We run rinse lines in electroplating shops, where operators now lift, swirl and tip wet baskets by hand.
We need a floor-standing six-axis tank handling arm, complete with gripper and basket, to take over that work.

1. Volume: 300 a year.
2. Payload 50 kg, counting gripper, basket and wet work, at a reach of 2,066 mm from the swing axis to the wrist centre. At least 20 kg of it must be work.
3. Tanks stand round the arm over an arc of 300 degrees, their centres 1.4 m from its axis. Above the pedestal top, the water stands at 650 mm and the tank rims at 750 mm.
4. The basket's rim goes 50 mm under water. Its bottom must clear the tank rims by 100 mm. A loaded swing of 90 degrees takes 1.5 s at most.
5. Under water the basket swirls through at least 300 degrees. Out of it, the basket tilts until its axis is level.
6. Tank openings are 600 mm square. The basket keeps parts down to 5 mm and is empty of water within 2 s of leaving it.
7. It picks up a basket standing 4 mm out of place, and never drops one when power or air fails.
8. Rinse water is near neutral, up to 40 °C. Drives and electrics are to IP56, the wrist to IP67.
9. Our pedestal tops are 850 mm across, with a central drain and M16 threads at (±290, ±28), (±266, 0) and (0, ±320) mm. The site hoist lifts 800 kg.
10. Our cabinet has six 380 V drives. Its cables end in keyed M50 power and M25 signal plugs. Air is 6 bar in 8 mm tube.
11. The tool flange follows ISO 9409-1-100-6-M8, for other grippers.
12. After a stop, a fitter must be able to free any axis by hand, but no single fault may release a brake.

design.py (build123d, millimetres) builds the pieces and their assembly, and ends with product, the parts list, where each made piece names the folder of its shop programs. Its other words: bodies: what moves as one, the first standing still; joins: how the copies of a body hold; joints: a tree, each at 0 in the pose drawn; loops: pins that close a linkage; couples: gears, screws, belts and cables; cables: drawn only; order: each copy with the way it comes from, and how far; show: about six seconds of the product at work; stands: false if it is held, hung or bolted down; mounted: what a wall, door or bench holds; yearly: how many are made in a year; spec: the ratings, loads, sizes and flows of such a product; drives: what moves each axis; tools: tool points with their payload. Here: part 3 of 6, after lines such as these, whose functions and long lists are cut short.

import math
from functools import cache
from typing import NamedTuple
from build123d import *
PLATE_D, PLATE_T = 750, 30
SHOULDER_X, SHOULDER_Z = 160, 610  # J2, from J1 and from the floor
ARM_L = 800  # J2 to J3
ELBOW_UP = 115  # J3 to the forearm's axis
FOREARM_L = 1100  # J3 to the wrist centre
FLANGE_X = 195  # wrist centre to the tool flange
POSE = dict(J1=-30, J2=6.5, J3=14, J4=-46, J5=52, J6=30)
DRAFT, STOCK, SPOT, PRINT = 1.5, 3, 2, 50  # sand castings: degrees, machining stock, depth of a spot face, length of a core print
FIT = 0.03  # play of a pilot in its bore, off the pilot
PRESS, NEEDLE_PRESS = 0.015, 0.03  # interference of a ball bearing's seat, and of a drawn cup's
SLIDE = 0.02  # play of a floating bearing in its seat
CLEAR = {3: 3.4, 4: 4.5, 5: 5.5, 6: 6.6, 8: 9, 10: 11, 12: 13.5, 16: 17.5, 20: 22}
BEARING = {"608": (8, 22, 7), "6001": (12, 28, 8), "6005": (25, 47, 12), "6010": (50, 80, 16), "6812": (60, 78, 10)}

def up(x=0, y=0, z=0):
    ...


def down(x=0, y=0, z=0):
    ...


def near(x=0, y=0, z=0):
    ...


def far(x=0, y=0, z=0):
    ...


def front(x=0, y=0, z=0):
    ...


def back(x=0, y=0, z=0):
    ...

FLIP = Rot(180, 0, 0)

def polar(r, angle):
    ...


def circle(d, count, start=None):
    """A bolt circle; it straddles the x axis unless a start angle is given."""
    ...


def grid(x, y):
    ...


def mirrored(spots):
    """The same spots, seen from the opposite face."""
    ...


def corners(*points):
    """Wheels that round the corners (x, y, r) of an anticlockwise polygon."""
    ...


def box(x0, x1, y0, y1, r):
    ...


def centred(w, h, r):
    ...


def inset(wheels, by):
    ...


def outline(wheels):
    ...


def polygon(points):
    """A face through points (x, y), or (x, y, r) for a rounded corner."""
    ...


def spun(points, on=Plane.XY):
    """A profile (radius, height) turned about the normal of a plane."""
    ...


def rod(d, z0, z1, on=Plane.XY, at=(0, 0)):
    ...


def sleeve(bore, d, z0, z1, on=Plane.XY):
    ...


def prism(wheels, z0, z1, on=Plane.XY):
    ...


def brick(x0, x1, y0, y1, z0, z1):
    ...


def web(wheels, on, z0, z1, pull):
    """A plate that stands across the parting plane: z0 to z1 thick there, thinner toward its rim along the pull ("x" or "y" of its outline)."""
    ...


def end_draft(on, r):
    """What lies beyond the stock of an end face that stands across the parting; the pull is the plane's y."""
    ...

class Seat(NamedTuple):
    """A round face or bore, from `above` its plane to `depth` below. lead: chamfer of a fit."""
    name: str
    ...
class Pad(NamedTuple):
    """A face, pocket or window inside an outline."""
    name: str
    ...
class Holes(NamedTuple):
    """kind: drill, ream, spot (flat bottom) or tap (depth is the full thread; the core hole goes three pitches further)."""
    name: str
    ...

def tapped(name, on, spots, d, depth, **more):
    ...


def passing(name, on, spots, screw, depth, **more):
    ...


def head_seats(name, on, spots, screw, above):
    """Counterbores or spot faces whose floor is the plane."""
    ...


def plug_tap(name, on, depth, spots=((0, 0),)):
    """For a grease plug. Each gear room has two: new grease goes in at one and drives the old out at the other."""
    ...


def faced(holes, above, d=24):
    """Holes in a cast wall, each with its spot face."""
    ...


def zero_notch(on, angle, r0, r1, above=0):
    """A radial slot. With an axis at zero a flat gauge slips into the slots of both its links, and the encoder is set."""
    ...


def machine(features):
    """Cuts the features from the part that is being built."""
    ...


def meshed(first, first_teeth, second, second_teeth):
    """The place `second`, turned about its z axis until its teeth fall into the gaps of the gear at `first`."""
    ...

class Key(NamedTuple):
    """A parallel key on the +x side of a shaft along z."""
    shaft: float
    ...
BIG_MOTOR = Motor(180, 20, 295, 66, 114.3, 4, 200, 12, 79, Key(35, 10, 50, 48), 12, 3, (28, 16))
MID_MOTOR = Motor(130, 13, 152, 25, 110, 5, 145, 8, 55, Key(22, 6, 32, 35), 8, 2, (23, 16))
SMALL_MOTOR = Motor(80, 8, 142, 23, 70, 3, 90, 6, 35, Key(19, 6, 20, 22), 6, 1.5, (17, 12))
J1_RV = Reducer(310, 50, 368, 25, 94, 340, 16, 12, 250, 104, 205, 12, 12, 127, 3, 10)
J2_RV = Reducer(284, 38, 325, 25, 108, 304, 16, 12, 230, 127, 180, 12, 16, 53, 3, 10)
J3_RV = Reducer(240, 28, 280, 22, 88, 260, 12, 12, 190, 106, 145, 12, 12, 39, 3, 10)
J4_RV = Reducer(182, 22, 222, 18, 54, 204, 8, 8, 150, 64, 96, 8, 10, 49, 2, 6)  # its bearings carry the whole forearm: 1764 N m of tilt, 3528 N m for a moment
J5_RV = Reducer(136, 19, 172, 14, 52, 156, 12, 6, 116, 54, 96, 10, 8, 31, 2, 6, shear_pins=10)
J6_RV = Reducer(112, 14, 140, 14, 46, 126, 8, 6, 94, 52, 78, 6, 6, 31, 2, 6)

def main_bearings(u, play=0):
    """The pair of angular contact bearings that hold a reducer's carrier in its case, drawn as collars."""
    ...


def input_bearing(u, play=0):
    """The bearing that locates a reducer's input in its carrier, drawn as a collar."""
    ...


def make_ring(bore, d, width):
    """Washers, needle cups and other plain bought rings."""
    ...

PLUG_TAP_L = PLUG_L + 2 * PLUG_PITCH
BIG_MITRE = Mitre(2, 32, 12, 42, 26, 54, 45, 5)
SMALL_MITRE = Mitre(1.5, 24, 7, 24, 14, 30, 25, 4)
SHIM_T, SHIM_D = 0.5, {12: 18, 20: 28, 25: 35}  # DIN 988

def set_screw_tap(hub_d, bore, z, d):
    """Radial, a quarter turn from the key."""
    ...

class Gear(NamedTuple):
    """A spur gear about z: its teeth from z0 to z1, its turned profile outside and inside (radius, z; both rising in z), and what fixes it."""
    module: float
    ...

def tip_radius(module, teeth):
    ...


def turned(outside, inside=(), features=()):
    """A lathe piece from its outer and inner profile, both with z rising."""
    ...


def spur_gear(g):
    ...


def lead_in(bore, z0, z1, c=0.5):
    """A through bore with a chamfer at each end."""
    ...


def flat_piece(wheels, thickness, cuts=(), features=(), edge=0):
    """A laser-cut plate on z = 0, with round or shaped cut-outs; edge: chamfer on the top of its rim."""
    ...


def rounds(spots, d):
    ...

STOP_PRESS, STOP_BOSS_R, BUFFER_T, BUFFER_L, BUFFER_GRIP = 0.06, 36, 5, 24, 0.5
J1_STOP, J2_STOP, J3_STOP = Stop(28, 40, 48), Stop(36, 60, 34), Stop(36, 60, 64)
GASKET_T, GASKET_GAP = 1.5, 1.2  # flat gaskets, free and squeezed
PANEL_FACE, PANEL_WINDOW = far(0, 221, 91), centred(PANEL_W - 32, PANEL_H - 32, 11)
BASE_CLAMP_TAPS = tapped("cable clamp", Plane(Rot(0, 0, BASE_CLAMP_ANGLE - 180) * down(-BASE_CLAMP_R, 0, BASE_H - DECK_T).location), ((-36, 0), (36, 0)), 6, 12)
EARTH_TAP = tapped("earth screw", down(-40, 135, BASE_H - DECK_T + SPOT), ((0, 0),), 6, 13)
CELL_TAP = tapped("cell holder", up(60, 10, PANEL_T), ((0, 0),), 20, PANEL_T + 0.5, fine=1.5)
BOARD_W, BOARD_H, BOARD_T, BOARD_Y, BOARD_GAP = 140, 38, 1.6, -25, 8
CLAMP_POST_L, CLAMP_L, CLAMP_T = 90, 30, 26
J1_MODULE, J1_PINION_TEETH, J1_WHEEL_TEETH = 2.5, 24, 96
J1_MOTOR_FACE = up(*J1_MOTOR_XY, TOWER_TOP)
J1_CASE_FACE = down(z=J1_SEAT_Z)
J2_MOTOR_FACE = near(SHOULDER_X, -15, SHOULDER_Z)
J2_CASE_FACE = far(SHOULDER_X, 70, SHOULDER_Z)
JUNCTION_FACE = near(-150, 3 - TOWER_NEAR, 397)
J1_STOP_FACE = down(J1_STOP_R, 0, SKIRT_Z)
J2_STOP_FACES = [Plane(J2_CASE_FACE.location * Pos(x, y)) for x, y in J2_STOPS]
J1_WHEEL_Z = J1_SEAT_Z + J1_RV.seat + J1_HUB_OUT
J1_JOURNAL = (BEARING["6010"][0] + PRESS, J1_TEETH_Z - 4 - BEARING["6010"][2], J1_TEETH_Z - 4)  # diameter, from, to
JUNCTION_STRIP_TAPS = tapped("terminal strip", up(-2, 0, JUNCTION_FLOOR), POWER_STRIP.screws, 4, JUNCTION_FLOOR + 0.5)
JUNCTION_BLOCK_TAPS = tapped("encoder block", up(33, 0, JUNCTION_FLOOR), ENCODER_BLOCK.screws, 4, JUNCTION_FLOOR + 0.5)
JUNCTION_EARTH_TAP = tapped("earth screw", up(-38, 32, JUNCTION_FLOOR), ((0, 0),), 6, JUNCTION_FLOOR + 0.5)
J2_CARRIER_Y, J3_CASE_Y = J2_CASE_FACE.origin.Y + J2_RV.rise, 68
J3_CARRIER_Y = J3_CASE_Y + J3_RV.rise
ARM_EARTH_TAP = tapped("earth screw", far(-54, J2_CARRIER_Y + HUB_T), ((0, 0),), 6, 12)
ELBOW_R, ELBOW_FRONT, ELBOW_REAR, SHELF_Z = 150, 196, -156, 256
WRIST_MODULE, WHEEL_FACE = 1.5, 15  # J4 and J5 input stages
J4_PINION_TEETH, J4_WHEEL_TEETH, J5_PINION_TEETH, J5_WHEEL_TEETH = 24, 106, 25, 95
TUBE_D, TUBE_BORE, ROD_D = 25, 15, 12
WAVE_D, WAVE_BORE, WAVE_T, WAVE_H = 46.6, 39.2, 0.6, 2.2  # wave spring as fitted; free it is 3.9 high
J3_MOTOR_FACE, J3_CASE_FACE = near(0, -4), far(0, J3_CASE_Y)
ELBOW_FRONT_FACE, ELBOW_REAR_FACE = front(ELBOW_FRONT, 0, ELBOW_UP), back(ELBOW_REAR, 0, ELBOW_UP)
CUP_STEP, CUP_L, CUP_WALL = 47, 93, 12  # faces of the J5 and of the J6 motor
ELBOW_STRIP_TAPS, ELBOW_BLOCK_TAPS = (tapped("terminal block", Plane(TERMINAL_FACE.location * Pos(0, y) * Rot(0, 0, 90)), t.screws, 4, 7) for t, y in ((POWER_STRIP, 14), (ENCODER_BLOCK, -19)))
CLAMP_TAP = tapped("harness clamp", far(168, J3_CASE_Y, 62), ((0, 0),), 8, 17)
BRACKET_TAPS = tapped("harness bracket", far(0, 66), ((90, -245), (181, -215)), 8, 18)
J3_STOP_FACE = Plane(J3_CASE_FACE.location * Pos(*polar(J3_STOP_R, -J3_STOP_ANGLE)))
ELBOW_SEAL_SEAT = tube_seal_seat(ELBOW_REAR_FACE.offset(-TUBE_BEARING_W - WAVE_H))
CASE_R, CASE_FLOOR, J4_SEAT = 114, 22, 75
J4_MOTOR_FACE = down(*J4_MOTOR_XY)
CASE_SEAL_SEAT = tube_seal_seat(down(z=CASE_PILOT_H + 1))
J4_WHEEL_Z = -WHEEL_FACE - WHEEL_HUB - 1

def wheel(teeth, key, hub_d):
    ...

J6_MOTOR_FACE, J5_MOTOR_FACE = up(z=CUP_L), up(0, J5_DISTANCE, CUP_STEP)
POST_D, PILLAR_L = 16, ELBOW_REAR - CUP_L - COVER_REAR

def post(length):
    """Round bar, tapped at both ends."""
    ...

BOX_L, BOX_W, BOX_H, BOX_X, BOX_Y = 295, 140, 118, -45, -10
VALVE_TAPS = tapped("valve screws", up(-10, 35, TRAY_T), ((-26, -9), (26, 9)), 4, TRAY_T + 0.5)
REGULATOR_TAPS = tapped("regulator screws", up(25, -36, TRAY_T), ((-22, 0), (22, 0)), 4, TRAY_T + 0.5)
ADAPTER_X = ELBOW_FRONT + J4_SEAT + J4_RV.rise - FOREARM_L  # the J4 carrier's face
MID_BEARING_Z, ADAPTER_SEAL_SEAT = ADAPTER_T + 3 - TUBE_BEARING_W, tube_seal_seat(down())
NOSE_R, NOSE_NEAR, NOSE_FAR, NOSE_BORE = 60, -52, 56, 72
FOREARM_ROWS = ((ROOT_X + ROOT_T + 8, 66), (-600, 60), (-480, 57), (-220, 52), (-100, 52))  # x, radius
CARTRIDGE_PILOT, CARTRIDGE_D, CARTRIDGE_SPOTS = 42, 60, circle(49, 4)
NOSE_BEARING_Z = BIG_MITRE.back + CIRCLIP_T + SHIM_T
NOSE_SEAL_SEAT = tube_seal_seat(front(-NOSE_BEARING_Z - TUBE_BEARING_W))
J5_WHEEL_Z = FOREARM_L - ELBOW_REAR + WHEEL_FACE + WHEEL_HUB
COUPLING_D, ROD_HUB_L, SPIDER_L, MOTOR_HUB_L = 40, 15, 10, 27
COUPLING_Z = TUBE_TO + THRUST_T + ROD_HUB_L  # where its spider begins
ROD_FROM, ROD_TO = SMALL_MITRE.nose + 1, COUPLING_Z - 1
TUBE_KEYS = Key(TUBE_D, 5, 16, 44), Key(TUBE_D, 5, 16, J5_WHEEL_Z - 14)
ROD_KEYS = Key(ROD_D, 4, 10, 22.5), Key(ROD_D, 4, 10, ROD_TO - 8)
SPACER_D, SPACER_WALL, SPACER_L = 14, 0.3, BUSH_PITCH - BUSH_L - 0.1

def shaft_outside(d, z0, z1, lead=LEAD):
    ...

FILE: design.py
def make_drive_rod():
    return turned(shaft_outside(ROD_D, ROD_FROM, ROD_TO), features=[k.slot for k in ROD_KEYS])


def make_bush_spacer():
    return make_ring(SPACER_D - 2 * SPACER_WALL, SPACER_D, SPACER_L)


def make_circlip(bore, d, thickness, gap):  # its lugs are left out
    with BuildPart() as clip:
        add(sleeve(bore, d, 0, thickness))
        add(brick(-d, 0, -gap / 2, gap / 2, 0, thickness), mode=Mode.SUBTRACT)
    return clip.part


def make_wave_spring():
    wave = (WAVE_H - WAVE_T) / 2
    rims = [Edge.make_spline([(*polar(d / 2, a), wave + polar(wave, 3 * a)[0]) for a in range(0, 360, 10)], periodic=True) for d in (WAVE_BORE, WAVE_D)]
    with BuildPart() as spring:
        extrude(Face.make_surface_from_curves(*rims), amount=WAVE_T, dir=(0, 0, 1))
    return spring.part


J5_WHEEL = wheel(J5_WHEEL_TEETH, TUBE_KEYS[1], 44)


def make_j5_wheel():
    return spur_gear(J5_WHEEL)


# J6 jaw coupling: its preloaded spider has no backlash, and takes the rod's end float and what offset the dowels leave. z = 0 where the jaws begin
JAW_ROOT_R, JAW_ANGLE = 13, 28
ROD_HUB_SET, MOTOR_HUB_SET = set_screw_tap(COUPLING_D, ROD_D, -ROD_HUB_L / 2, 5), set_screw_tap(COUPLING_D, SMALL_MOTOR.key.shaft, -MOTOR_HUB_L / 2, 5)


def coupling_jaws(length, turn=0):
    wedges = [Solid.extrude(polygon([(0, 0), *[polar(COUPLING_D, turn + a + side * JAW_ANGLE / 2) for side in (-1, 1)]]), (0, 0, length)) for a in range(0, 360, 90)]
    return [wedge & sleeve(2 * JAW_ROOT_R, COUPLING_D, 0, length) for wedge in wedges]


def make_coupling_hub(key, length, set_screw):
    with BuildPart() as hub:
        add([sleeve(key.shaft, COUPLING_D, -length, 0), *coupling_jaws(SPIDER_L - 1)])
        add(key.groove(-length, 0), mode=Mode.SUBTRACT)
        machine([set_screw])
    return hub.part


def make_spider():
    with BuildPart() as spider:
        add(sleeve(SMALL_MOTOR.key.shaft + 1, COUPLING_D - 1, 0, SPIDER_L - 0.5))
        add(coupling_jaws(SPIDER_L) + coupling_jaws(SPIDER_L, 45), mode=Mode.SUBTRACT)
    return spider.part


# ================================================================ wrist fork (origin at the wrist centre, x along J6)
TRANSFER_TEETH, TRANSFER_FACE = 33, 10  # three spur gears carry J6 past J5
IDLER_X = WRIST_MODULE * TRANSFER_TEETH
CROSS_X = 2 * IDLER_X
CHEEK_IN, CHEEK_OUT, RING_IN, RING_OUT, RING_R, HEAD_R = -55, -72, 59, 80, 95, 76
CHEEK = ((0, 0, 54), (CROSS_X, 0, 44))
J6_SEAT_X = FLANGE_X - 12 - J6_RV.rise
J6_PILOT_L = J6_RV.seat + 0.5  # it stops a wall short of the cartridge's seat
CHEEK_FACE, RING_FACE, HEAD_FACE = near(0, CHEEK_OUT), far(0, RING_OUT), front(J6_SEAT_X)
J5_CASE_TAPS = tapped("J5 case screws", RING_FACE, J5_RV.case_spots, 6, RING_OUT - RING_IN + 2.5)
J6_CASE_TAPS = tapped("J6 case screws", HEAD_FACE, J6_RV.case_spots, 6, 13)
FORK_CARTRIDGE_TAPS = tapped("cartridge screws", near(CROSS_X, NOSE_NEAR), CARTRIDGE_SPOTS, 4, 9.5)
SIDE_COVER_TAPS = tapped("side cover screws", CHEEK_FACE, ((-33, 33), (-33, -33), (35, 42), (35, -42), (CROSS_X, 37), (CROSS_X, -37)), 5, 10)
IDLER_HOLE = Holes("idler pin", near(IDLER_X, CHEEK_OUT), ((0, 0),), 10, CHEEK_IN - CHEEK_OUT + 1, "ream")
BRIDGE_R = 33  # the lower plug's spot face (DIN 3852) is sunk into the bridge, so that its seal lies on cut metal all round
FORK_PLUG_TAPS = [plug_tap("J6 grease plug", on, depth) for on, depth in ((far(CROSS_X + 3, RING_OUT), PLUG_TAP_L), (down(CROSS_X + 3, 10, STOCK - BRIDGE_R), 16))]
FORK_GREASE_WAYS = [Holes("grease way", tap.on, ((0, 0),), 8, depth) for tap, depth in zip(FORK_PLUG_TAPS, (68, 23))]
CHEEK_BEARING_D, CHEEK_BEARING_W = BEARING["6812"][1:]
CHEEK_FLOAT = 0.5  # the J5 reducer locates the fork; the cheek bearing's outer ring floats this far each way, between a shoulder and the side cover
TRUNNION_SEAL_D, TRUNNION_SEAL_W = 70, 7  # a shaft seal inboard of the cheek bearing closes the side cover's gear room
TRUNNION_SEAL_SEAT = Seat("trunnion seal", CHEEK_FACE.offset(-CHEEK_BEARING_W - CHEEK_FLOAT), TRUNNION_SEAL_D, TRUNNION_SEAL_W + 0.5, lead=0.5)
FORK_CUTS = [
    Seat("J5 case seat", RING_FACE, 2 * RING_R + 4, above=7),
    Seat("J5 case pilot", RING_FACE, J5_RV.spigot, RING_OUT - RING_IN + 1, lead=1),
    J5_CASE_TAPS, J5_RV.case_dowel(RING_FACE),
    Pad("side cover face", CHEEK_FACE, ((0, 0, 57), (CROSS_X + 10, 0, 47)), above=6),
    Seat("cheek bearing", CHEEK_FACE, CHEEK_BEARING_D + SLIDE, CHEEK_BEARING_W + CHEEK_FLOAT, lead=0.5), TRUNNION_SEAL_SEAT,
    Seat("cartridge seat", near(CROSS_X, CHEEK_OUT), CARTRIDGE_D + 1, NOSE_NEAR - CHEEK_OUT),
    Seat("cartridge pilot", FORK_CARTRIDGE_TAPS.on, CARTRIDGE_PILOT, 46, lead=0.5),
    FORK_CARTRIDGE_TAPS, SIDE_COVER_TAPS, IDLER_HOLE, zero_notch(CHEEK_FACE, 90, 49, 56),
    Seat("J6 case seat", HEAD_FACE, 2 * HEAD_R + 24, above=8),
    Seat("J6 case pilot", HEAD_FACE, J6_RV.spigot, J6_PILOT_L, lead=1),
    Seat("mitre gear room", HEAD_FACE.offset(-J6_PILOT_L), CARTRIDGE_PILOT + 2, 25),
    J6_CASE_TAPS, J6_RV.case_dowel(HEAD_FACE), zero_notch(HEAD_FACE, 90, 67, HEAD_R + 1),
    *faced(FORK_PLUG_TAPS[0], 6), *faced(FORK_PLUG_TAPS[1], 39), *FORK_GREASE_WAYS,
]


@cache
def fork_outside():
    with BuildPart() as fork:
        add(web(CHEEK, near(), -CHEEK_IN, STOCK + 1 - CHEEK_OUT, "y"))
        add(web(((0, 0, RING_R), (CROSS_X + 4, 0, 40)), far(), RING_IN, RING_OUT + STOCK + 2, "y"))
        add(rod(2 * BRIDGE_R, CHEEK_IN - 6, RING_IN + 6, far(CROSS_X)))  # bridge
        add(spun([(0, 86), (26, 88), (HEAD_R, 120, 10), (HEAD_R, J6_SEAT_X + 10), (0, J6_SEAT_X + 10)], front()))
        add(end_draft(HEAD_FACE, HEAD_R), mode=Mode.SUBTRACT)
    return fork.part


def fork_core():
    floor, r = J6_SEAT_X - J6_PILOT_L + STOCK, J6_RV.spigot / 2 - STOCK
    with BuildPart() as core:
        add(spun([(0, CROSS_X), (15, CROSS_X), (19, floor, 3), (r, floor, 3), (r, J6_SEAT_X + PRINT), (0, J6_SEAT_X + PRINT + 2)], front()))
        add(spun([(0, -RING_IN), (18, 1 - RING_IN, 8), (18, PRINT - CHEEK_OUT), (0, PRINT - CHEEK_OUT + 1)], near(CROSS_X)))
    return core.part


def make_fork():
    with BuildPart() as fork:
        add(fork_outside())
        add(fork_core(), mode=Mode.SUBTRACT)
        machine(FORK_CUTS)
    return fork.part


J5_INPUT_KEY = Key(20, 6, 20, -21)  # in the reducer's coordinates
J6_INPUT_KEY = Key(ROD_D, 4, 10, -9.5)
J5_FOOT = RING_OUT - J5_RV.seat - NOSE_FAR  # how far the J5 carrier stands out toward the nose
J5_CARRIER_HEADS = head_seats("screw heads", up(z=J5_RV.face - 7), J5_RV.carrier_spots, 8, 7)
J5_SHEAR_PINS = J5_RV.carrier_dowel(down(z=-J5_FOOT))


def make_j5_carrier():
    """The through-bolted version, with a pilot round its input."""
    with BuildPart() as carrier:
        add([sleeve(J5_RV.bore, J5_RV.carrier_d, -J5_FOOT, J5_RV.face), sleeve(50, NOSE_BORE - FIT, -J5_FOOT - 4, -J5_FOOT)])
        add(main_bearings(J5_RV))
        add(input_bearing(J5_RV, 0.1), mode=Mode.SUBTRACT)
        machine([J5_CARRIER_HEADS, passing("screws", J5_CARRIER_HEADS.on, J5_RV.carrier_spots, 8, J5_RV.face), J5_SHEAR_PINS])
    return carrier.part


def input_shaft(u, key, shoulder, length):
    with BuildPart() as shaft:
        add([rod(key.shaft - FIT / 2, shoulder - length, shoulder), rod(u.bore - 0.2, shoulder, u.length - 6), input_bearing(u)])
        machine([key.slot])
    return shaft.part


def make_j5_input():
    return input_shaft(J5_RV, J5_INPUT_KEY, BIG_MITRE.back + SHIM_T - RING_OUT + J5_RV.seat, BIG_MITRE.back + SHIM_T - BIG_MITRE.nose - 1)


def make_j6_input():
    return input_shaft(J6_RV, J6_INPUT_KEY, CROSS_X + SMALL_MITRE.back + SHIM_T - J6_SEAT_X + J6_RV.seat, SMALL_MITRE.back + SHIM_T - SMALL_MITRE.nose - 1)


J5_CAP_FLANGE, J5_CAP_H, J5_CAP_T = 7, 30, 6.5
J5_CAP_OUTSIDE = ((J5_RV.flange_d / 2, 0), (J5_RV.flange_d / 2, J5_CAP_FLANGE - 1), (J5_RV.flange_d / 2 - 1, J5_CAP_FLANGE), (72, J5_CAP_FLANGE), (72, J5_CAP_H - 6), (66, J5_CAP_H))
J5_CAP_INSIDE = ((J5_RV.spigot / 2 + 1, 0), (J5_RV.spigot / 2 + 0.5, 0.5), (J5_RV.spigot / 2 + 0.5, J5_CAP_H - 10), (65, J5_CAP_H - J5_CAP_T), (0, J5_CAP_H - J5_CAP_T), (0, J5_CAP_H))
J5_PLUG_TAP = plug_tap("J5 grease plug", up(z=J5_CAP_H), J5_CAP_T + 0.5)
J5_CAP_CUTS = [passing("screws", up(z=J5_CAP_FLANGE), J5_RV.case_spots, 6, J5_CAP_FLANGE), J5_PLUG_TAP]


def make_j5_cap():
    return turned(J5_CAP_OUTSIDE, J5_CAP_INSIDE, J5_CAP_CUTS)


# Cross shaft in its cartridge, twice: z = 0 at the mitre gears' apex, z toward the side cover
CARTRIDGE_FROM, CARTRIDGE_SEAT, CARTRIDGE_TO = SMALL_MITRE.back + SHIM_T, -NOSE_NEAR, -CHEEK_OUT
CROSS_SEAT, IDLER_SEAT = (BEARING[size][1] - PRESS for size in ("6001", "608"))
TRUNNION_LEAD_L, TRUNNION_LEAD_H = 4, 2  # lead-in of ISO 6194 for the trunnion seal's lip

CARTRIDGE_OUTSIDE = (((CARTRIDGE_PILOT - FIT) / 2 - 0.5, CARTRIDGE_FROM), ((CARTRIDGE_PILOT - FIT) / 2, CARTRIDGE_FROM + 0.5), ((CARTRIDGE_PILOT - FIT) / 2, CARTRIDGE_SEAT), (CARTRIDGE_D / 2 - TRUNNION_LEAD_H, CARTRIDGE_SEAT),
                     ((CARTRIDGE_D + PRESS) / 2, CARTRIDGE_SEAT + TRUNNION_LEAD_L), ((CARTRIDGE_D + PRESS) / 2, CARTRIDGE_TO - 0.5), (CARTRIDGE_D / 2 - 0.5, CARTRIDGE_TO))
CROSS_BEARINGS = (CARTRIDGE_FROM, CARTRIDGE_TO - BEARING["6001"][2])
CARTRIDGE_INSIDE = (*lead_in(CROSS_SEAT, CARTRIDGE_FROM, CARTRIDGE_FROM + 8.5)[:3], (12, CARTRIDGE_FROM + 8), (12, CROSS_BEARINGS[1]), *lead_in(CROSS_SEAT, CROSS_BEARINGS[1] - 0.5, CARTRIDGE_TO)[1:])
CARTRIDGE_HEADS = head_seats("screw heads", up(z=CARTRIDGE_SEAT + 12), CARTRIDGE_SPOTS, 4, 8)
CARTRIDGE_CUTS = [CARTRIDGE_HEADS, passing("screws", CARTRIDGE_HEADS.on, CARTRIDGE_SPOTS, 4, 12)]
TRANSFER_Z, TRANSFER_HUB = CARTRIDGE_TO + 3, 9
CROSS_TO = TRANSFER_Z + TRANSFER_FACE + TRANSFER_HUB
CROSS_KEYS = ROD_KEYS[0], Key(ROD_D, 4, 10, CROSS_TO - 10)
TRANSFER_R = tip_radius(WRIST_MODULE, TRANSFER_TEETH)
TRANSFER = Gear(WRIST_MODULE, TRANSFER_TEETH, TRANSFER_Z, TRANSFER_Z + TRANSFER_FACE,
                ((8.5, CARTRIDGE_TO), (8.5, TRANSFER_Z), (TRANSFER_R, TRANSFER_Z), (TRANSFER_R, TRANSFER_Z + TRANSFER_FACE), (12, TRANSFER_Z + TRANSFER_FACE), (12, CROSS_TO - 0.5), (11.5, CROSS_TO)),
                lead_in(ROD_D, CARTRIDGE_TO, CROSS_TO, 0.3), CROSS_KEYS[1], (set_screw_tap(24, ROD_D, CROSS_TO - 4.5, 4),))
# The idler's bearing sits under the middle of the teeth, between a lip and a circlip
IDLER_BEARING_W = BEARING["608"][2]
IDLER_BEARING_Z = TRANSFER_Z + (TRANSFER_FACE - IDLER_BEARING_W) / 2
IDLER_LIP_Z = IDLER_BEARING_Z + IDLER_BEARING_W
IDLER_CLIP_T, IDLER_GROOVE_D, IDLER_GROOVE_W = 1, 23, 1.1  # DIN 472 for 22 mm
IDLER_GROOVE_Z = IDLER_BEARING_Z - IDLER_GROOVE_W
IDLER_HUB_R, IDLER_FROM = 15, TRANSFER_Z - 1.5
IDLER = Gear(WRIST_MODULE, TRANSFER_TEETH, TRANSFER_Z, TRANSFER_Z + TRANSFER_FACE, ((IDLER_HUB_R, IDLER_FROM), (IDLER_HUB_R, TRANSFER_Z), (TRANSFER_R, TRANSFER_Z), (TRANSFER_R, TRANSFER_Z + TRANSFER_FACE)),
             (*lead_in(IDLER_SEAT, IDLER_FROM, IDLER_LIP_Z + 0.5)[:3], (9.5, IDLER_LIP_Z), (9.5, TRANSFER_Z + TRANSFER_FACE)))


def make_cartridge():
    return turned(CARTRIDGE_OUTSIDE, CARTRIDGE_INSIDE, CARTRIDGE_CUTS)


def make_cross_shaft():
    return turned(shaft_outside(ROD_D, ROD_FROM, CROSS_TO), features=[k.slot for k in CROSS_KEYS])


def make_transfer_gear():
    return spur_gear(TRANSFER)


def make_idler():
    with BuildPart() as idler:
        add(spur_gear(IDLER))
        add(rod(IDLER_GROOVE_D, IDLER_GROOVE_Z, IDLER_BEARING_Z), mode=Mode.SUBTRACT)
    return idler.part


IDLER_PIN_TO, IDLER_WASHER_T = IDLER_LIP_Z, 1
IDLER_SHANK_R, IDLER_JOURNAL_R = (IDLER_HOLE.d + NEEDLE_PRESS) / 2, BEARING["608"][0] / 2
IDLER_PIN_OUTSIDE = ((IDLER_SHANK_R - 0.4, 2 - CHEEK_IN), (IDLER_SHANK_R, 3 - CHEEK_IN), (IDLER_SHANK_R, -CHEEK_OUT), (6, -CHEEK_OUT), (6, IDLER_BEARING_Z),
                     (IDLER_JOURNAL_R, IDLER_BEARING_Z), (IDLER_JOURNAL_R, IDLER_PIN_TO - 0.7), (IDLER_JOURNAL_R - 0.3, IDLER_PIN_TO - 0.2))
IDLER_TAP = tapped("idler screw", up(z=IDLER_PIN_OUTSIDE[-1][1]), ((0, 0),), 4, 8)


def make_idler_pin():
    """Pressed into the cheek; a screw and washer clamp the bearing's inner ring against its collar."""
    return turned(IDLER_PIN_OUTSIDE, features=[IDLER_TAP])


SIDE_COVER_H, SIDE_COVER_GRIP = 30, 22
SIDE_COVER_HEADS = head_seats("screw heads", up(z=SIDE_COVER_GRIP), SIDE_COVER_TAPS.spots, 5, SIDE_COVER_H - SIDE_COVER_GRIP)
WRIST_PLUG_TAP = plug_tap("grease plugs", up(IDLER_X, 0, SIDE_COVER_H), 6.5, ((-25, 0), (25, 0)))  # between the gears' hubs; their tips stay 5 mm off the teeth
SIDE_COVER_CUTS = [Pad("gear room", down(), ((0, 0, 35), (CROSS_X, 0, 31)), depth=SIDE_COVER_H - 6), Seat("room for the cheek bearing", down(), CHEEK_BEARING_D + 1, CHEEK_FLOAT),
                   SIDE_COVER_HEADS, passing("screws", SIDE_COVER_HEADS.on, SIDE_COVER_TAPS.spots, 5, SIDE_COVER_GRIP), WRIST_PLUG_TAP]
SIDE_COVER_EDGE = 1.5


def make_side_cover():
    with BuildPart() as cover:
        extrude(outline(CHEEK), amount=SIDE_COVER_H)
        chamfer(cover.edges().group_by(Axis.Z)[-1], SIDE_COVER_EDGE)
        machine(SIDE_COVER_CUTS)
    return cover.part


# Tool flange ISO 9409-1-100-6-M8; z = 0 on its face
FLANGE_D, FLANGE_T, FLANGE_PILOT = 125, FLANGE_X - J6_SEAT_X - J6_RV.rise, 63
TOOL_TAPS = tapped("tool screws", up(), circle(100, 6, 0), 8, FLANGE_T + 0.5)
TOOL_DOWEL = Holes("dowel", up(), (polar(50, 330),), 8, FLANGE_T + 1, "ream")
J6_CARRIER_TURN = 15  # its screws lie between the flange's threads and its dowel
FLANGE_SPOTS = circle(J6_RV.carrier_pcd, J6_RV.carrier_count, 180 / J6_RV.carrier_count + J6_CARRIER_TURN)
FLANGE_HEADS = head_seats("carrier screw heads", up(z=-6.5), FLANGE_SPOTS, 6, 6.5)
FLANGE_DOWEL = Holes("carrier dowel", up(), circle(J6_RV.carrier_pcd, 1, J6_CARRIER_TURN), J6_RV.dowel, FLANGE_T + 1, "ream")
FLANGE_CUTS = [FLANGE_HEADS, passing("carrier screws", FLANGE_HEADS.on, FLANGE_SPOTS, 6, FLANGE_T - 6.5), TOOL_TAPS, TOOL_DOWEL, FLANGE_DOWEL, zero_notch(up(), 90, 56, FLANGE_D / 2 + 1)]
FLANGE_BOSS = (J6_RV.bore - FIT) / 2
FLANGE_OUTSIDE = ((FLANGE_BOSS - 0.5, -FLANGE_T - 3), (FLANGE_BOSS, -FLANGE_T - 2.5), (FLANGE_BOSS, -FLANGE_T), (FLANGE_D / 2 - 0.5, -FLANGE_T), (FLANGE_D / 2, 0.5 - FLANGE_T), (FLANGE_D / 2, -1), (FLANGE_D / 2 - 1, 0))
FLANGE_INSIDE = ((0, -FLANGE_T - 3), (0, -6), *lead_in(FLANGE_PILOT, -6.5, 0)[1:])


def make_tool_flange():
    return turned(FLANGE_OUTSIDE, FLANGE_INSIDE, FLANGE_CUTS)


# ================================================================ gripper (z = 0 on the tool flange, z toward the basket)
FRAME_W, TOP_T, MOUNT_T, POST_L = 146, 14, 12, 163
POSTS = grid(63, 63)
POST_AF, POST_FLAT_L = 13, 16  # spanner flats at mid length, by which the lower posts are tightened on their studs
POST_FLATS = [Pad("spanner flat", on, centred(2 * POST_D, POST_FLAT_L, 5.5), above=(POST_D - POST_AF) / 2 + 0.5) for on in (front(POST_AF / 2, 0, POST_L / 2), back(-POST_AF / 2, 0, POST_L / 2))]
MOUNT_Z = TOP_T + POST_L
LID_Z, LID_T, LID_R = MOUNT_Z + MOUNT_T + POST_L, 6, 248
CYLINDER_W, CYLINDER_L, CYLINDER_CAP, CYLINDER_BOSS, PISTON_ROD, STROKE = 112, 154, 34, 47, 25, 40  # SC series, bore 100
CYLINDER_TAPS = tapped("cap screws", up(), grid(42, 42), 10, 16)
TOP_PILOT_H = 5
TOP_DOWEL = Holes("dowel", down(), mirrored(TOOL_DOWEL.spots), 8, TOP_T + 1, "ream")
TOP_CUTS = [passing("flange screws", up(z=TOP_T), TOOL_TAPS.spots, 8, TOP_T), passing("post screws", up(z=TOP_T), POSTS, 8, TOP_T), TOP_DOWEL]


def make_gripper_top():
    with BuildPart() as top:
        extrude(outline(centred(FRAME_W, FRAME_W, 10)), amount=TOP_T)
        add(spun([(0, 0), ((FLANGE_PILOT - FIT) / 2, 0), ((FLANGE_PILOT - FIT) / 2, TOP_PILOT_H - 0.5), ((FLANGE_PILOT - FIT) / 2 - 0.5, TOP_PILOT_H), (0, TOP_PILOT_H)], down()))
        machine(TOP_CUTS)
    return top.part


def make_gripper_post():
    with BuildPart() as bar:
        add(post(POST_L))
        machine(POST_FLATS)
    return bar.part


MOUNT_CUTS = [passing("cylinder screws", up(z=MOUNT_T), CYLINDER_TAPS.spots, 10, MOUNT_T), passing("studs", up(z=MOUNT_T), POSTS, 8, MOUNT_T)]


def make_cylinder_mount():
    return flat_piece(centred(FRAME_W + 14, FRAME_W + 14, 12), MOUNT_T, rounds([(0, 0)], CYLINDER_BOSS + 0.5), MOUNT_CUTS)


PORT_D, PORT_PITCH = 20.955, 1.814  # G1/2
CYLINDER_PORTS = [tapped("port", far(0, CYLINDER_W / 2, z), ((0, 0),), PORT_D, 12, fine=PORT_PITCH) for z in (-CYLINDER_CAP / 2, CYLINDER_CAP / 2 - CYLINDER_L)]


def make_cylinder():
    """Tie-rod cylinder; its front face is z = 0."""
    with BuildPart() as cylinder:
        add([prism(centred(CYLINDER_W, CYLINDER_W, 8), z, z + CYLINDER_CAP) for z in (-CYLINDER_L, -CYLINDER_CAP)])
        add([rod(106, -CYLINDER_L, 0), rod(CYLINDER_BOSS, 0, 30)])
        add([rod(10, -CYLINDER_L, 0, at=p) for p in CYLINDER_TAPS.spots])
        add(rod(PISTON_ROD + 0.1, 20 - CYLINDER_L, 30), mode=Mode.SUBTRACT)
        machine([CYLINDER_TAPS, *CYLINDER_PORTS])
    return cylinder.part


# A toggle spreads four jaws under the basket's rim. Each embraces lid and rim like a clamp: a ramp on its claw draws the rim 2 mm into two rubber pads,
# which press with 360 N, and ends in a flat land. The load then stands square to the jaws' travel, so they hold without air. Level, the loaded basket
# adds 200 N at one claw and takes as much off the opposite one, so the rim stays on all four
JAWS, JAW_T, JAW_BAR, LINK_L, LINK_T, LINK_R, PIN_D = 4, 12, 18, 80, 4, 9, 8
# Fully open, the links stand 43 degrees to the slide and push 32 mm outside a guide of 84. Milled steel runs on acetal all round (friction 0.25); it would lock at 0.55.
GUIDE_X, GUIDE_L, GUIDE_W, GUIDE_H, GUIDE_PLAY, KEEPER_T, SOLE_T = 162, 84, 38, 25, 0.2, 2, 3
LINK_RISE, CROSSHEAD_PIN, CROSSHEAD_HUB, CROSSHEAD_T = 15, 30, 19, 20  # as gripped
JAW_PIN_Z = LID_Z - SOLE_T - (GUIDE_PLAY + JAW_BAR) / 2
JAW_PIN_X = CROSSHEAD_PIN + math.sqrt(LINK_L**2 - LINK_RISE**2)
JAW_TRAVEL = JAW_PIN_X - CROSSHEAD_PIN - math.sqrt(LINK_L**2 - (LINK_RISE + STROKE) ** 2)
CROSSHEAD_Z = JAW_PIN_Z - LINK_RISE
ROD_END = CROSSHEAD_Z - CROSSHEAD_T / 2 - MOUNT_Z
PISTON_TAP = tapped("rod end", up(z=ROD_END), ((0, 0),), 12, 24)


def at_each_jaw(points):
    """Points or wheels that belong to the jaw on +x, turned to each jaw."""
    turns = [polar(1, k * 360 / JAWS) for k in range(JAWS)]
    return [tuple((x * c - y * s, x * s + y * c, *r) for x, y, *r in points) for c, s in turns]


PAD_D, PAD_T, PAD_SQUEEZE, PAD_STUD_L = 15, 10, 2, 6
PAD_TAPS = tapped("rim pads", up(z=LID_T), sum(at_each_jaw(((233, -28), (233, 28))), ()), 4, LID_T + 0.5)
RIM_Z, RIM_T, RIM_IN, RIM_R = LID_Z + LID_T + PAD_T - PAD_SQUEEZE, 4, 219, 250
LEG_IN, LEG_OUT, JAW_NOSE, JAW_ROOT = 199, 215, 246, 3.5
CLAW_Z, CLAW_T, CLAW_LAND, CLAW_TIP, CLAW_RAMP = RIM_Z + RIM_T, 15, 226, 237, 15
JAW_TOP, JAW_UNDER, CLAW_TIP_Z = JAW_PIN_Z - JAW_BAR / 2, JAW_PIN_Z + JAW_BAR / 2, CLAW_Z + (CLAW_TIP - CLAW_LAND) * math.tan(math.radians(CLAW_RAMP))
JAW_OUTLINE = corners((JAW_PIN_X - LINK_R, JAW_TOP, 4), (JAW_NOSE, JAW_TOP, 4), (JAW_NOSE, JAW_UNDER, 2), (LEG_OUT, JAW_UNDER, JAW_ROOT),
                      (LEG_OUT, CLAW_Z, JAW_ROOT), (CLAW_LAND, CLAW_Z, 10), (CLAW_TIP, CLAW_TIP_Z, 1.5), (CLAW_TIP, CLAW_Z + CLAW_T / 2, 2), (CLAW_LAND, CLAW_Z + CLAW_T, 4),
                      (LEG_IN, CLAW_Z + CLAW_T, 6), (LEG_IN, JAW_UNDER, JAW_ROOT), (JAW_PIN_X - LINK_R, JAW_UNDER, 4))
JAW_CUTS = [Holes("pin", up(JAW_PIN_X, JAW_PIN_Z, JAW_T), ((0, 0),), PIN_D, JAW_T + 1, "ream"), Holes("fixture screw", up((LEG_IN + LEG_OUT) / 2, JAW_PIN_Z, JAW_T), ((0, 0),), CLEAR[6], JAW_T + 1)]
LEG_SLOT = box(LEG_IN - math.ceil(JAW_TRAVEL) - JAW_ROOT - 1, LEG_OUT + JAW_ROOT + 1, -JAW_T / 2 - 1, JAW_T / 2 + 1, 1)
CROSSHEAD_ARM = ((CROSSHEAD_HUB, -JAW_T / 2, 2), (CROSSHEAD_PIN + LINK_R, -JAW_T / 2, 2), (CROSSHEAD_PIN + LINK_R, JAW_T / 2, 2), (CROSSHEAD_HUB, JAW_T / 2, 2))
CROSSHEAD = corners(*sum(at_each_jaw(CROSSHEAD_ARM), ()))
CROSSHEAD_CUTS = [passing("rod screw", up(z=CROSSHEAD_T), ((0, 0),), 12, CROSSHEAD_T),
                  *[Holes("pins", on, ((-CROSSHEAD_PIN, 0), (CROSSHEAD_PIN, 0)), PIN_D, JAW_T + 1, "ream") for on in (far(0, JAW_T / 2, CROSSHEAD_T / 2), front(JAW_T / 2, 0, CROSSHEAD_T / 2))]]
LINK = ((0, 0, LINK_R), (LINK_L, 0, LINK_R))
LINK_CUTS = [Holes("pins", up(z=LINK_T), ((0, 0), (LINK_L, 0)), PIN_D, LINK_T + 1, "ream")]
PIN_GRIP = JAW_T + 2 * LINK_T + 1
PIN_R, PIN_HEAD_D, PIN_HEAD_H, PIN_L, CLIP_D, CLIP_W = PIN_D / 2 - FIT, 12, 3, PIN_GRIP + 2.5, 6, 0.75  # groove for a DIN 6799 clip
GUIDE, GUIDE_SPOTS = centred(GUIDE_L, GUIDE_W, 4), grid(34, 13)
GUIDE_CUTS = [Pad("channel", up(z=GUIDE_H), centred(GUIDE_L + 30, JAW_T + 3 * GUIDE_PLAY, 5.5), depth=JAW_BAR + GUIDE_PLAY), passing("screws", up(z=GUIDE_H), GUIDE_SPOTS, 5, GUIDE_H)]
SOLE_SPOTS = tuple((x + GUIDE_X, y) for x, y in GUIDE_SPOTS)
GUIDE_TAPS = tapped("guide screws", down(), sum(at_each_jaw(SOLE_SPOTS), ()), 5, LID_T + 0.5)
LOCATOR_D, LOCATOR_L, LOCATOR_PLAY = 20, 36, 0.6
LOCATORS = circle(2 * RIM_IN, JAWS)  # in notches of the rim: they centre the basket before the claws enter it
LOCATOR_OUTSIDE = ((LOCATOR_D / 2, 0), (LOCATOR_D / 2, 20), (LOCATOR_D / 2 - 5, LOCATOR_L))
LOCATOR_TAP = tapped("screw", down(), ((0, 0),), 6, 16)
# The lid has a broad spoke under each jaw. The loaded basket, held level, bends it with 40 MPa, and in a hard stop of 2.8 g with 110 (165 at a post's edge; yield 210)
LID_WINDOW, LID_HOLE = ((100, 100, 20), (198, 56, 20), (56, 198, 20)), 80


def make_piston_rod():
    with BuildPart() as piston:
        add(rod(PISTON_ROD, 21 + STROKE - CYLINDER_L, ROD_END))
        machine([PISTON_TAP])
    return piston.part


def make_crosshead():
    return flat_piece(CROSSHEAD, CROSSHEAD_T, features=CROSSHEAD_CUTS)


@cache
def make_link():
    return flat_piece(LINK, LINK_T, features=LINK_CUTS)


@cache
def make_link_pin():
    with BuildPart() as pin:
        add(spun([(0, -PIN_HEAD_H), (PIN_HEAD_D / 2, -PIN_HEAD_H), (PIN_HEAD_D / 2, 0), (PIN_R, 0), (PIN_R, PIN_L - 0.5), (PIN_R - 0.5, PIN_L), (0, PIN_L)]))
        add(sleeve(CLIP_D, PIN_HEAD_D, PIN_GRIP, PIN_GRIP + CLIP_W), mode=Mode.SUBTRACT)
    return pin.part


def make_pin_clip():
    with BuildPart() as clip:
        add(sleeve(6, 12, 0, 0.7))
        add(brick(0, 6, -2.6, 2.6, 0, 0.7), mode=Mode.SUBTRACT)
    return clip.part


@cache
def make_jaw():
    return flat_piece(JAW_OUTLINE, JAW_T, features=JAW_CUTS)


def make_jaw_guide():
    return flat_piece(GUIDE, GUIDE_H, features=GUIDE_CUTS)


def make_jaw_sole():
    return flat_piece(box(GUIDE_X - GUIDE_L / 2, JAW_NOSE, -GUIDE_W / 2, GUIDE_W / 2, 4), SOLE_T, [LEG_SLOT, *rounds(SOLE_SPOTS, CLEAR[5])])


def make_jaw_keeper():
    """Spreads the screws' force over the acetal."""
    return flat_piece(GUIDE, KEEPER_T, rounds(GUIDE_SPOTS, CLEAR[5]))


def make_basket_lid():
    holes = rounds([(0, 0)], LID_HOLE) + rounds(POSTS, CLEAR[8]) + rounds(LOCATORS, CLEAR[6])
    return flat_piece(((0, 0, LID_R),), LID_T, at_each_jaw(LEG_SLOT) + at_each_jaw(LID_WINDOW) + holes, [GUIDE_TAPS, PAD_TAPS])


def make_rim_pad():
    with BuildPart() as pad:
        add([spun([(0, 0), (PAD_D / 2, 0), (PAD_D / 2, PAD_T, 1), (0, PAD_T)]), rod(PAD_TAPS.d, -PAD_STUD_L, 0)])
    return pad.part


def make_locator():
    return turned(LOCATOR_OUTSIDE, features=[LOCATOR_TAP])


# ================================================================ basket (z = 0 under its rim, z toward its bottom)
BASKET_R, BASKET_H, BASKET_T = 243, 322, 1
HOOP_W, HOOP_T, HOOP_Z = 30, 1.5, (22, 158, BASKET_H - 30)
RIB_W, RIB_T, SEAM = 22, 4, 0.5
CLEAT_L, CLEAT_W, CLEAT_T, CLEAT_Z = 46, 34, 2, 76  # a wear plate near the top of each rib, plug welded through two holes
FLOOR_T, BAR_W, BAR_T, BAR_ANGLE, RIB_ANGLE = 1.5, 20, 4, -25, 7
RUNNER_Y, RUNNER_L, SLAT_X = 122, 400, (-150, -50, 50, 150)
FLOOR_R = BASKET_R + HOOP_T
WALL_SLOT_W, WALL_SLOT_L, WALL_SLOT_STEP, WALL_WEB = 2, 44, 2, 6  # the step in degrees
WALL_SLOT_ANGLES = [a for a in range(2 * WALL_SLOT_STEP - 180, 180 - WALL_SLOT_STEP, WALL_SLOT_STEP) if abs((a - RIB_ANGLE + 45) % 90 - 45) > 4]
WALL_SLOT_Z = [(above + HOOP_W + below + side * (WALL_SLOT_L + WALL_WEB)) / 2 for above, below in zip(HOOP_Z, HOOP_Z[1:]) for side in (-1, 1)]
FLOOR_SLOT_W, FLOOR_SLOT_PITCH, FLOOR_SLOT_R, FLOOR_MARGIN = 4, 9, 230, BAR_W / 2 + 6


def rolled(inner_r, t, width):
    """A strip rolled to a ring; the seam lies on -x."""
    with BuildPart() as ring:
        add(sleeve(2 * inner_r, 2 * (inner_r + t), 0, width))
        add(brick(-inner_r - 2 * t, 0, -SEAM / 2, SEAM / 2, 0, width), mode=Mode.SUBTRACT)
    return ring.part


def make_basket_shell():
    slot = brick(BASKET_R - 3 * BASKET_T, BASKET_R + BASKET_T, -WALL_SLOT_W / 2, WALL_SLOT_W / 2, -WALL_SLOT_L / 2, WALL_SLOT_L / 2)
    with BuildPart() as shell:
        add(rolled(BASKET_R - BASKET_T, BASKET_T, BASKET_H))
        add([slot.moved(Pos(0, 0, z) * Rot(0, 0, a)) for a in WALL_SLOT_ANGLES for z in WALL_SLOT_Z], mode=Mode.SUBTRACT)
    return shell.part


def make_basket_hoop():
    return rolled(BASKET_R, HOOP_T, HOOP_W)


def make_basket_rim():
    return flat_piece(((0, 0, RIM_R),), RIM_T, [((0, 0, RIM_IN),), *rounds(LOCATORS, LOCATOR_D + LOCATOR_PLAY)])


def make_basket_floor():
    def reach(across):
        return math.floor(math.sqrt(FLOOR_SLOT_R**2 - across**2))

    r, slots = FLOOR_SLOT_W / 2, []
    for y in ((k + 0.5) * FLOOR_SLOT_PITCH for k in range(-12, 12)):  # between the runners, from slat to slat
        ends = [-reach(y), *[x + side * FLOOR_MARGIN for x in SLAT_X for side in (-1, 1)], reach(y)]
        slots += [((a, y, r), (b, y, r)) for a, b in zip(ends[::2], ends[1::2])]
    for x in (k * FLOOR_SLOT_PITCH for k in range(-18, 19)):  # from the runners outward
        slots += [((x, side * (RUNNER_Y + FLOOR_MARGIN), r), (x, side * reach(x), r)) for side in (-1, 1)]
    return flat_piece(((0, 0, FLOOR_R),), FLOOR_T, slots)


def flat_bar(length, width, thickness):
    with BuildPart() as bar:
        Box(length, width, thickness, align=(Align.CENTER, Align.CENTER, Align.MIN))
    return bar.part


RIB_L = BASKET_H - HOOP_Z[0]
SLAT_L = 2 * RUNNER_Y - BAR_W


def make_basket_rib():
    return flat_bar(RIB_L, RIB_W, RIB_T)


def make_basket_cleat():
    return flat_piece(centred(CLEAT_L, CLEAT_W, 3), CLEAT_T, rounds(circle(CLEAT_L / 2, 2, 0), 6))


def make_basket_runner():
    return flat_bar(RUNNER_L, BAR_W, BAR_T)


def make_basket_slat():
    return flat_bar(SLAT_L, BAR_W, BAR_T)


# With the axis level, a screen keeps the parts in. It lies on a ledge, 3 mm below the locators, and passes the rim with its screws, which are turned by hand.
# Each screw has a lug, welded under the ledge and out to the shell. The handle also stiffens the screen across its slots; it ends short of the open jaws.
SCREEN_R, SCREEN_T, SCREEN_Z, SCREEN_SLOT_R = 217, 1.5, LOCATOR_L - (RIM_Z + RIM_T - LID_Z - LID_T) + 3, 190
SCREEN_SCREW_R, SCREEN_ANGLE, THUMB_L = 208, 24, 10
LEDGE_IN, LEDGE_T, LEDGE_DRAIN_R = 200, 1, 230
LUG_OUT, LUG_W, LUG_T = 241.5, 16, 5
HANDLE_L, HANDLE_T, HANDLE_H = 330, 3, 15
SCREEN_SPOTS = circle(2 * SCREEN_SCREW_R, 4, SCREEN_ANGLE)
LUG_TAP = tapped("thumb screw", down(), ((SCREEN_SCREW_R, 0),), 5, LUG_T + 0.5)


def make_basket_ledge():
    return flat_piece(((0, 0, BASKET_R - BASKET_T),), LEDGE_T, [((0, 0, LEDGE_IN),), *rounds(SCREEN_SPOTS, CLEAR[5]), *rounds(circle(2 * LEDGE_DRAIN_R, 60), FLOOR_SLOT_W)])


def make_basket_lug():
    return flat_piece(box(LEDGE_IN, LUG_OUT, -LUG_W / 2, LUG_W / 2, 2), LUG_T, features=[LUG_TAP])


def make_basket_screen():
    r, slots = FLOOR_SLOT_W / 2, []
    for y in ((k + 0.5) * FLOOR_SLOT_PITCH for k in range(-21, 21)):
        reach = math.floor(math.sqrt(SCREEN_SLOT_R**2 - y**2))
        slots += [((-reach, y, r), (-FLOOR_MARGIN, y, r)), ((FLOOR_MARGIN, y, r), (reach, y, r))]
    return flat_piece(((0, 0, SCREEN_R),), SCREEN_T, [*slots, *rounds(SCREEN_SPOTS, CLEAR[5])])


def make_basket_handle():
    return flat_bar(HANDLE_L, HANDLE_T, HANDLE_H)


def make_thumb_screw():
    """Its knurled head stands on a collar."""
    return turned(((2.5, -THUMB_L), (2.5, 0), (5, 0), (5, 7.5), (10, 7.5), (10, 11.5)))


# Ties that hold the air tubes on the forearm
TIES, TIE_W, TIE_T, AIR_D, AIR_ANGLE = (-520, -511, -175, -130), 5, 1.2, 8, 80


def forearm_radius(x):
    (x0, r0), (x1, r1) = next((a, b) for a, b in zip(FOREARM_ROWS, FOREARM_ROWS[1:]) if x <= b[0])
    return r0 + (r1 - r0) * (x - x0) / (x1 - x0)


def make_tie(x):
    r = forearm_radius(x - TIE_W / 2) + 0.02
    loop = ((0, 0, r), (r + AIR_D / 2 + 0.5, -AIR_D / 2 - 0.3, AIR_D / 2 + 0.6), (r + AIR_D / 2 + 0.5, AIR_D / 2 + 0.3, AIR_D / 2 + 0.6))
    with BuildPart() as tie:
        add([prism(inset(loop, -TIE_T), -TIE_W / 2, TIE_W / 2), brick(-4, 4, r + 0.5, r + 6, -4, 4)])
        add(prism(loop, -TIE_W, TIE_W), mode=Mode.SUBTRACT)
    return tie.part


# ================================================================ where everything stands in the working pose
def at(frame, plane, z=0, turn=0):
    return frame * plane.location * Pos(0, 0, z) * Rot(0, 0, turn)


FLOOR = Location()
BASE_AT = Pos(0, 0, PLATE_T)
TURRET_AT = Rot(0, 0, POSE["J1"])
ARM_AT = TURRET_AT * Pos(SHOULDER_X, 0, SHOULDER_Z) * Rot(0, POSE["J2"], 0)
ELBOW_AT = ARM_AT * Pos(0, 0, ARM_L) * Rot(0, POSE["J3"], 0)
FOREARM_AT = ELBOW_AT * Pos(FOREARM_L, 0, ELBOW_UP) * Rot(POSE["J4"], 0, 0)
FORK_AT = FOREARM_AT * Rot(0, POSE["J5"], 0)
TOOL_AT = at(FORK_AT, front(FLANGE_X), turn=POSE["J6"])

PANEL_AT = at(BASE_AT, PANEL_FACE, GASKET_GAP)
BOARD_POSTS_AT = PANEL_AT * Pos(0, BOARD_Y, 0)
BOARD_AT = BOARD_POSTS_AT * Pos(0, 0, -BOARD_GAP - BOARD_T)
JUNCTION_AT = at(TURRET_AT, JUNCTION_FACE)
EARTHS_AT = [at(BASE_AT, EARTH_TAP.on), at(JUNCTION_AT, JUNCTION_EARTH_TAP.on), at(ARM_AT, ARM_EARTH_TAP.on)]
BASE_CLAMP_AT, CELL_AT = at(BASE_AT, BASE_CLAMP_TAPS.on), at(PANEL_AT, CELL_TAP.on)
GEAR_CASE_AT, CUP_AT = at(ELBOW_AT, ELBOW_FRONT_FACE), at(ELBOW_AT, ELBOW_REAR_FACE)
STRIPS_AT = [at(JUNCTION_AT, JUNCTION_STRIP_TAPS.on), at(ELBOW_AT, ELBOW_STRIP_TAPS.on)]
BLOCKS_AT = [at(JUNCTION_AT, JUNCTION_BLOCK_TAPS.on), at(ELBOW_AT, ELBOW_BLOCK_TAPS.on)]
CLAMP_AT, BRACKET_AT = at(ELBOW_AT, CLAMP_TAP.on), at(ELBOW_AT, BRACKET_TAPS.on, CLAMP_POST_L)
CLAMP_POSTS_AT = [ELBOW_AT * place for place in BRACKET_TAPS.places()]
STOPS = [(J1_STOP, at(TURRET_AT, J1_STOP_FACE)), *[(J2_STOP, at(TURRET_AT, on)) for on in J2_STOP_FACES], (J3_STOP, at(ELBOW_AT, J3_STOP_FACE))]
BUFFERS_AT = [place * Pos(0, 0, stop.out - 2 - BUFFER_L) for stop, place in STOPS]
BOX_AT = ELBOW_AT * Pos(BOX_X, BOX_Y, SHELF_Z)
VALVE_AT, REGULATOR_AT = at(BOX_AT, VALVE_TAPS.on), at(BOX_AT, REGULATOR_TAPS.on)
ADAPTER_AT = at(FOREARM_AT, front(ADAPTER_X))
J5_CAP_AT = at(FORK_AT, RING_FACE, J5_RV.flange_t)
CYLINDER_AT = TOOL_AT * Pos(0, 0, MOUNT_Z) * Rot(0, 0, 90)
LID_AT = TOOL_AT * Pos(0, 0, LID_Z)
SIDES = [TOOL_AT * Rot(0, 0, k * 360 / JAWS) for k in range(JAWS)]
LINK_PLANES = [side * Pos(CROSSHEAD_PIN, 0, CROSSHEAD_Z) * Rot(90, 0, 0) * Rot(0, 0, math.degrees(math.asin(LINK_RISE / LINK_L))) for side in SIDES]
PINS_AT = [plane * Pos(x, 0, -PIN_GRIP / 2) for plane in LINK_PLANES for x in (0, LINK_L)]
GUIDES_AT = [side * Pos(GUIDE_X, 0, LID_Z - SOLE_T - GUIDE_H) for side in SIDES]
BASKET_AT = TOOL_AT * Pos(0, 0, RIM_Z + RIM_T)
BASKET_FLOOR_AT = BASKET_AT * Pos(0, 0, BASKET_H) * Rot(0, 0, BAR_ANGLE)
RIBS_AT = [BASKET_AT * Rot(0, 0, RIB_ANGLE + a) * Pos(FLOOR_R, 0, BASKET_H - RIB_L / 2) for a in range(0, 360, 90)]
SCREEN_AT = BASKET_AT * Pos(0, 0, SCREEN_Z)
SCREEN_SIDES = [SCREEN_AT * Rot(0, 0, SCREEN_ANGLE + a) for a in range(0, 360, 90)]

# Reducers: case, carrier
J1_CASE_AT, J1_CARRIER_AT = (at(frame, J1_CASE_FACE, -J1_RV.seat) for frame in (TURRET_AT, FLOOR))
J2_CASE_AT, J2_CARRIER_AT = at(TURRET_AT, J2_CASE_FACE, -J2_RV.seat), at(ARM_AT, far(0, J2_CARRIER_Y), -J2_RV.face)
J3_CASE_AT, J3_CARRIER_AT = at(ELBOW_AT, J3_CASE_FACE, -J3_RV.seat), at(ARM_AT, far(0, J3_CARRIER_Y, ARM_L), -J3_RV.face)
J4_CASE_AT, J4_CARRIER_AT = GEAR_CASE_AT * Pos(0, 0, J4_SEAT - J4_RV.seat), ADAPTER_AT * Pos(0, 0, -J4_RV.face)
J5_CASE_AT, J5_CARRIER_AT = (at(frame, RING_FACE, -J5_RV.seat) for frame in (FORK_AT, FOREARM_AT))
J6_CASE_AT, J6_CARRIER_AT = at(FORK_AT, HEAD_FACE, -J6_RV.seat), TOOL_AT * Pos(0, 0, -FLANGE_T - J6_RV.face) * Rot(0, 0, J6_CARRIER_TURN)
CASES = {"J1": (J1_RV, J1_CASE_AT), "J2": (J2_RV, J2_CASE_AT), "J3": (J3_RV, J3_CASE_AT), "J4": (J4_RV, J4_CASE_AT), "J5": (J5_RV, J5_CASE_AT), "J6": (J6_RV, J6_CASE_AT)}
CARRIERS_AT = [J1_CARRIER_AT, J2_CARRIER_AT, J3_CARRIER_AT, J4_CARRIER_AT, J5_CARRIER_AT, J6_CARRIER_AT]

MOTORS = {
    "J1": (BIG_MOTOR, at(TURRET_AT, J1_MOTOR_FACE, turn=-90) * FLIP), "J2": (BIG_MOTOR, at(TURRET_AT, J2_MOTOR_FACE, turn=-90) * FLIP),
    "J3": (MID_MOTOR, at(ELBOW_AT, J3_MOTOR_FACE, turn=180) * FLIP), "J4": (SMALL_MOTOR, at(GEAR_CASE_AT, J4_MOTOR_FACE, turn=180) * FLIP),
    "J5": (SMALL_MOTOR, at(CUP_AT, J5_MOTOR_FACE, turn=180) * FLIP), "J6": (SMALL_MOTOR, at(CUP_AT, J6_MOTOR_FACE, turn=180) * FLIP),
}


# What turns fast; each gear is turned into mesh with the one before
J1_WHEEL_AT = TURRET_AT * Pos(0, 0, J1_WHEEL_Z)
J1_ROTOR_AT = meshed(J1_CASE_AT, J1_WHEEL_TEETH, MOTORS["J1"][1], J1_PINION_TEETH)
J2_ROTOR_AT, J3_ROTOR_AT = MOTORS["J2"][1], MOTORS["J3"][1]
J4_WHEEL_AT = J4_CASE_AT * Pos(0, 0, J4_WHEEL_Z)
J4_ROTOR_AT = meshed(J4_WHEEL_AT, J4_WHEEL_TEETH, MOTORS["J4"][1], J4_PINION_TEETH)
TUBE_AT = ROD_AT = at(FOREARM_AT, back())
J5_WHEEL_AT = TUBE_AT * Pos(0, 0, J5_WHEEL_Z) * FLIP
J5_ROTOR_AT = meshed(J5_WHEEL_AT, J5_WHEEL_TEETH, MOTORS["J5"][1], J5_PINION_TEETH)
J6_ROTOR_AT, MOTOR_HUB_AT = (ROD_AT * Pos(0, 0, z) * Rot(0, 0, 45) * FLIP for z in (FOREARM_L - ELBOW_REAR + CUP_L, COUPLING_Z + SPIDER_L))

ROD_HUB_AT = ROD_AT * Pos(0, 0, COUPLING_Z)
J5_MITRE_AT = meshed(TUBE_AT, BIG_MITRE.teeth, at(FOREARM_AT, far()), BIG_MITRE.teeth)
J5_INPUT_AT = J5_MITRE_AT * Pos(0, 0, RING_OUT - J5_RV.seat)
CARTRIDGES_AT = [at(FOREARM_AT, near()), at(FORK_AT, near(CROSS_X))]
CROSS_AT = [meshed(ROD_AT, SMALL_MITRE.teeth, CARTRIDGES_AT[0], SMALL_MITRE.teeth)]
IDLER_PIN_AT = at(FORK_AT, near(IDLER_X))
IDLER_AT = meshed(CROSS_AT[0], TRANSFER_TEETH, IDLER_PIN_AT, TRANSFER_TEETH)
CROSS_AT.append(meshed(IDLER_AT, TRANSFER_TEETH, CARTRIDGES_AT[1], TRANSFER_TEETH))
J6_MITRE_AT = meshed(CROSS_AT[1], SMALL_MITRE.teeth, at(FORK_AT, front(CROSS_X)), SMALL_MITRE.teeth)
J6_INPUT_AT = J6_MITRE_AT * Pos(0, 0, J6_SEAT_X - J6_RV.seat - CROSS_X)
ROTORS = {"J1": J1_ROTOR_AT, "J2": J2_ROTOR_AT, "J3": J3_ROTOR_AT, "J4": J4_ROTOR_AT, "J5": J5_ROTOR_AT, "J6": J6_ROTOR_AT}
SMALL_MITRES_AT = [ROD_AT, *CROSS_AT, J6_MITRE_AT]
TUBE_BEARINGS_AT = [TUBE_AT * Pos(0, 0, NOSE_BEARING_Z), ADAPTER_AT * Pos(0, 0, MID_BEARING_Z), CUP_AT * FLIP]
TUBE_SEALS_AT = [at(frame, seat.on, -seat.depth) for frame, seat in ((FOREARM_AT, NOSE_SEAL_SEAT), (ADAPTER_AT, ADAPTER_SEAL_SEAT), (ELBOW_AT, ELBOW_SEAL_SEAT))] + [at(GEAR_CASE_AT, CASE_SEAL_SEAT.on, -1) * FLIP]  # lips toward the grease
PINION_BEARING_AT = MOTORS["J1"][1] * Pos(0, 0, J1_JOURNAL[1])
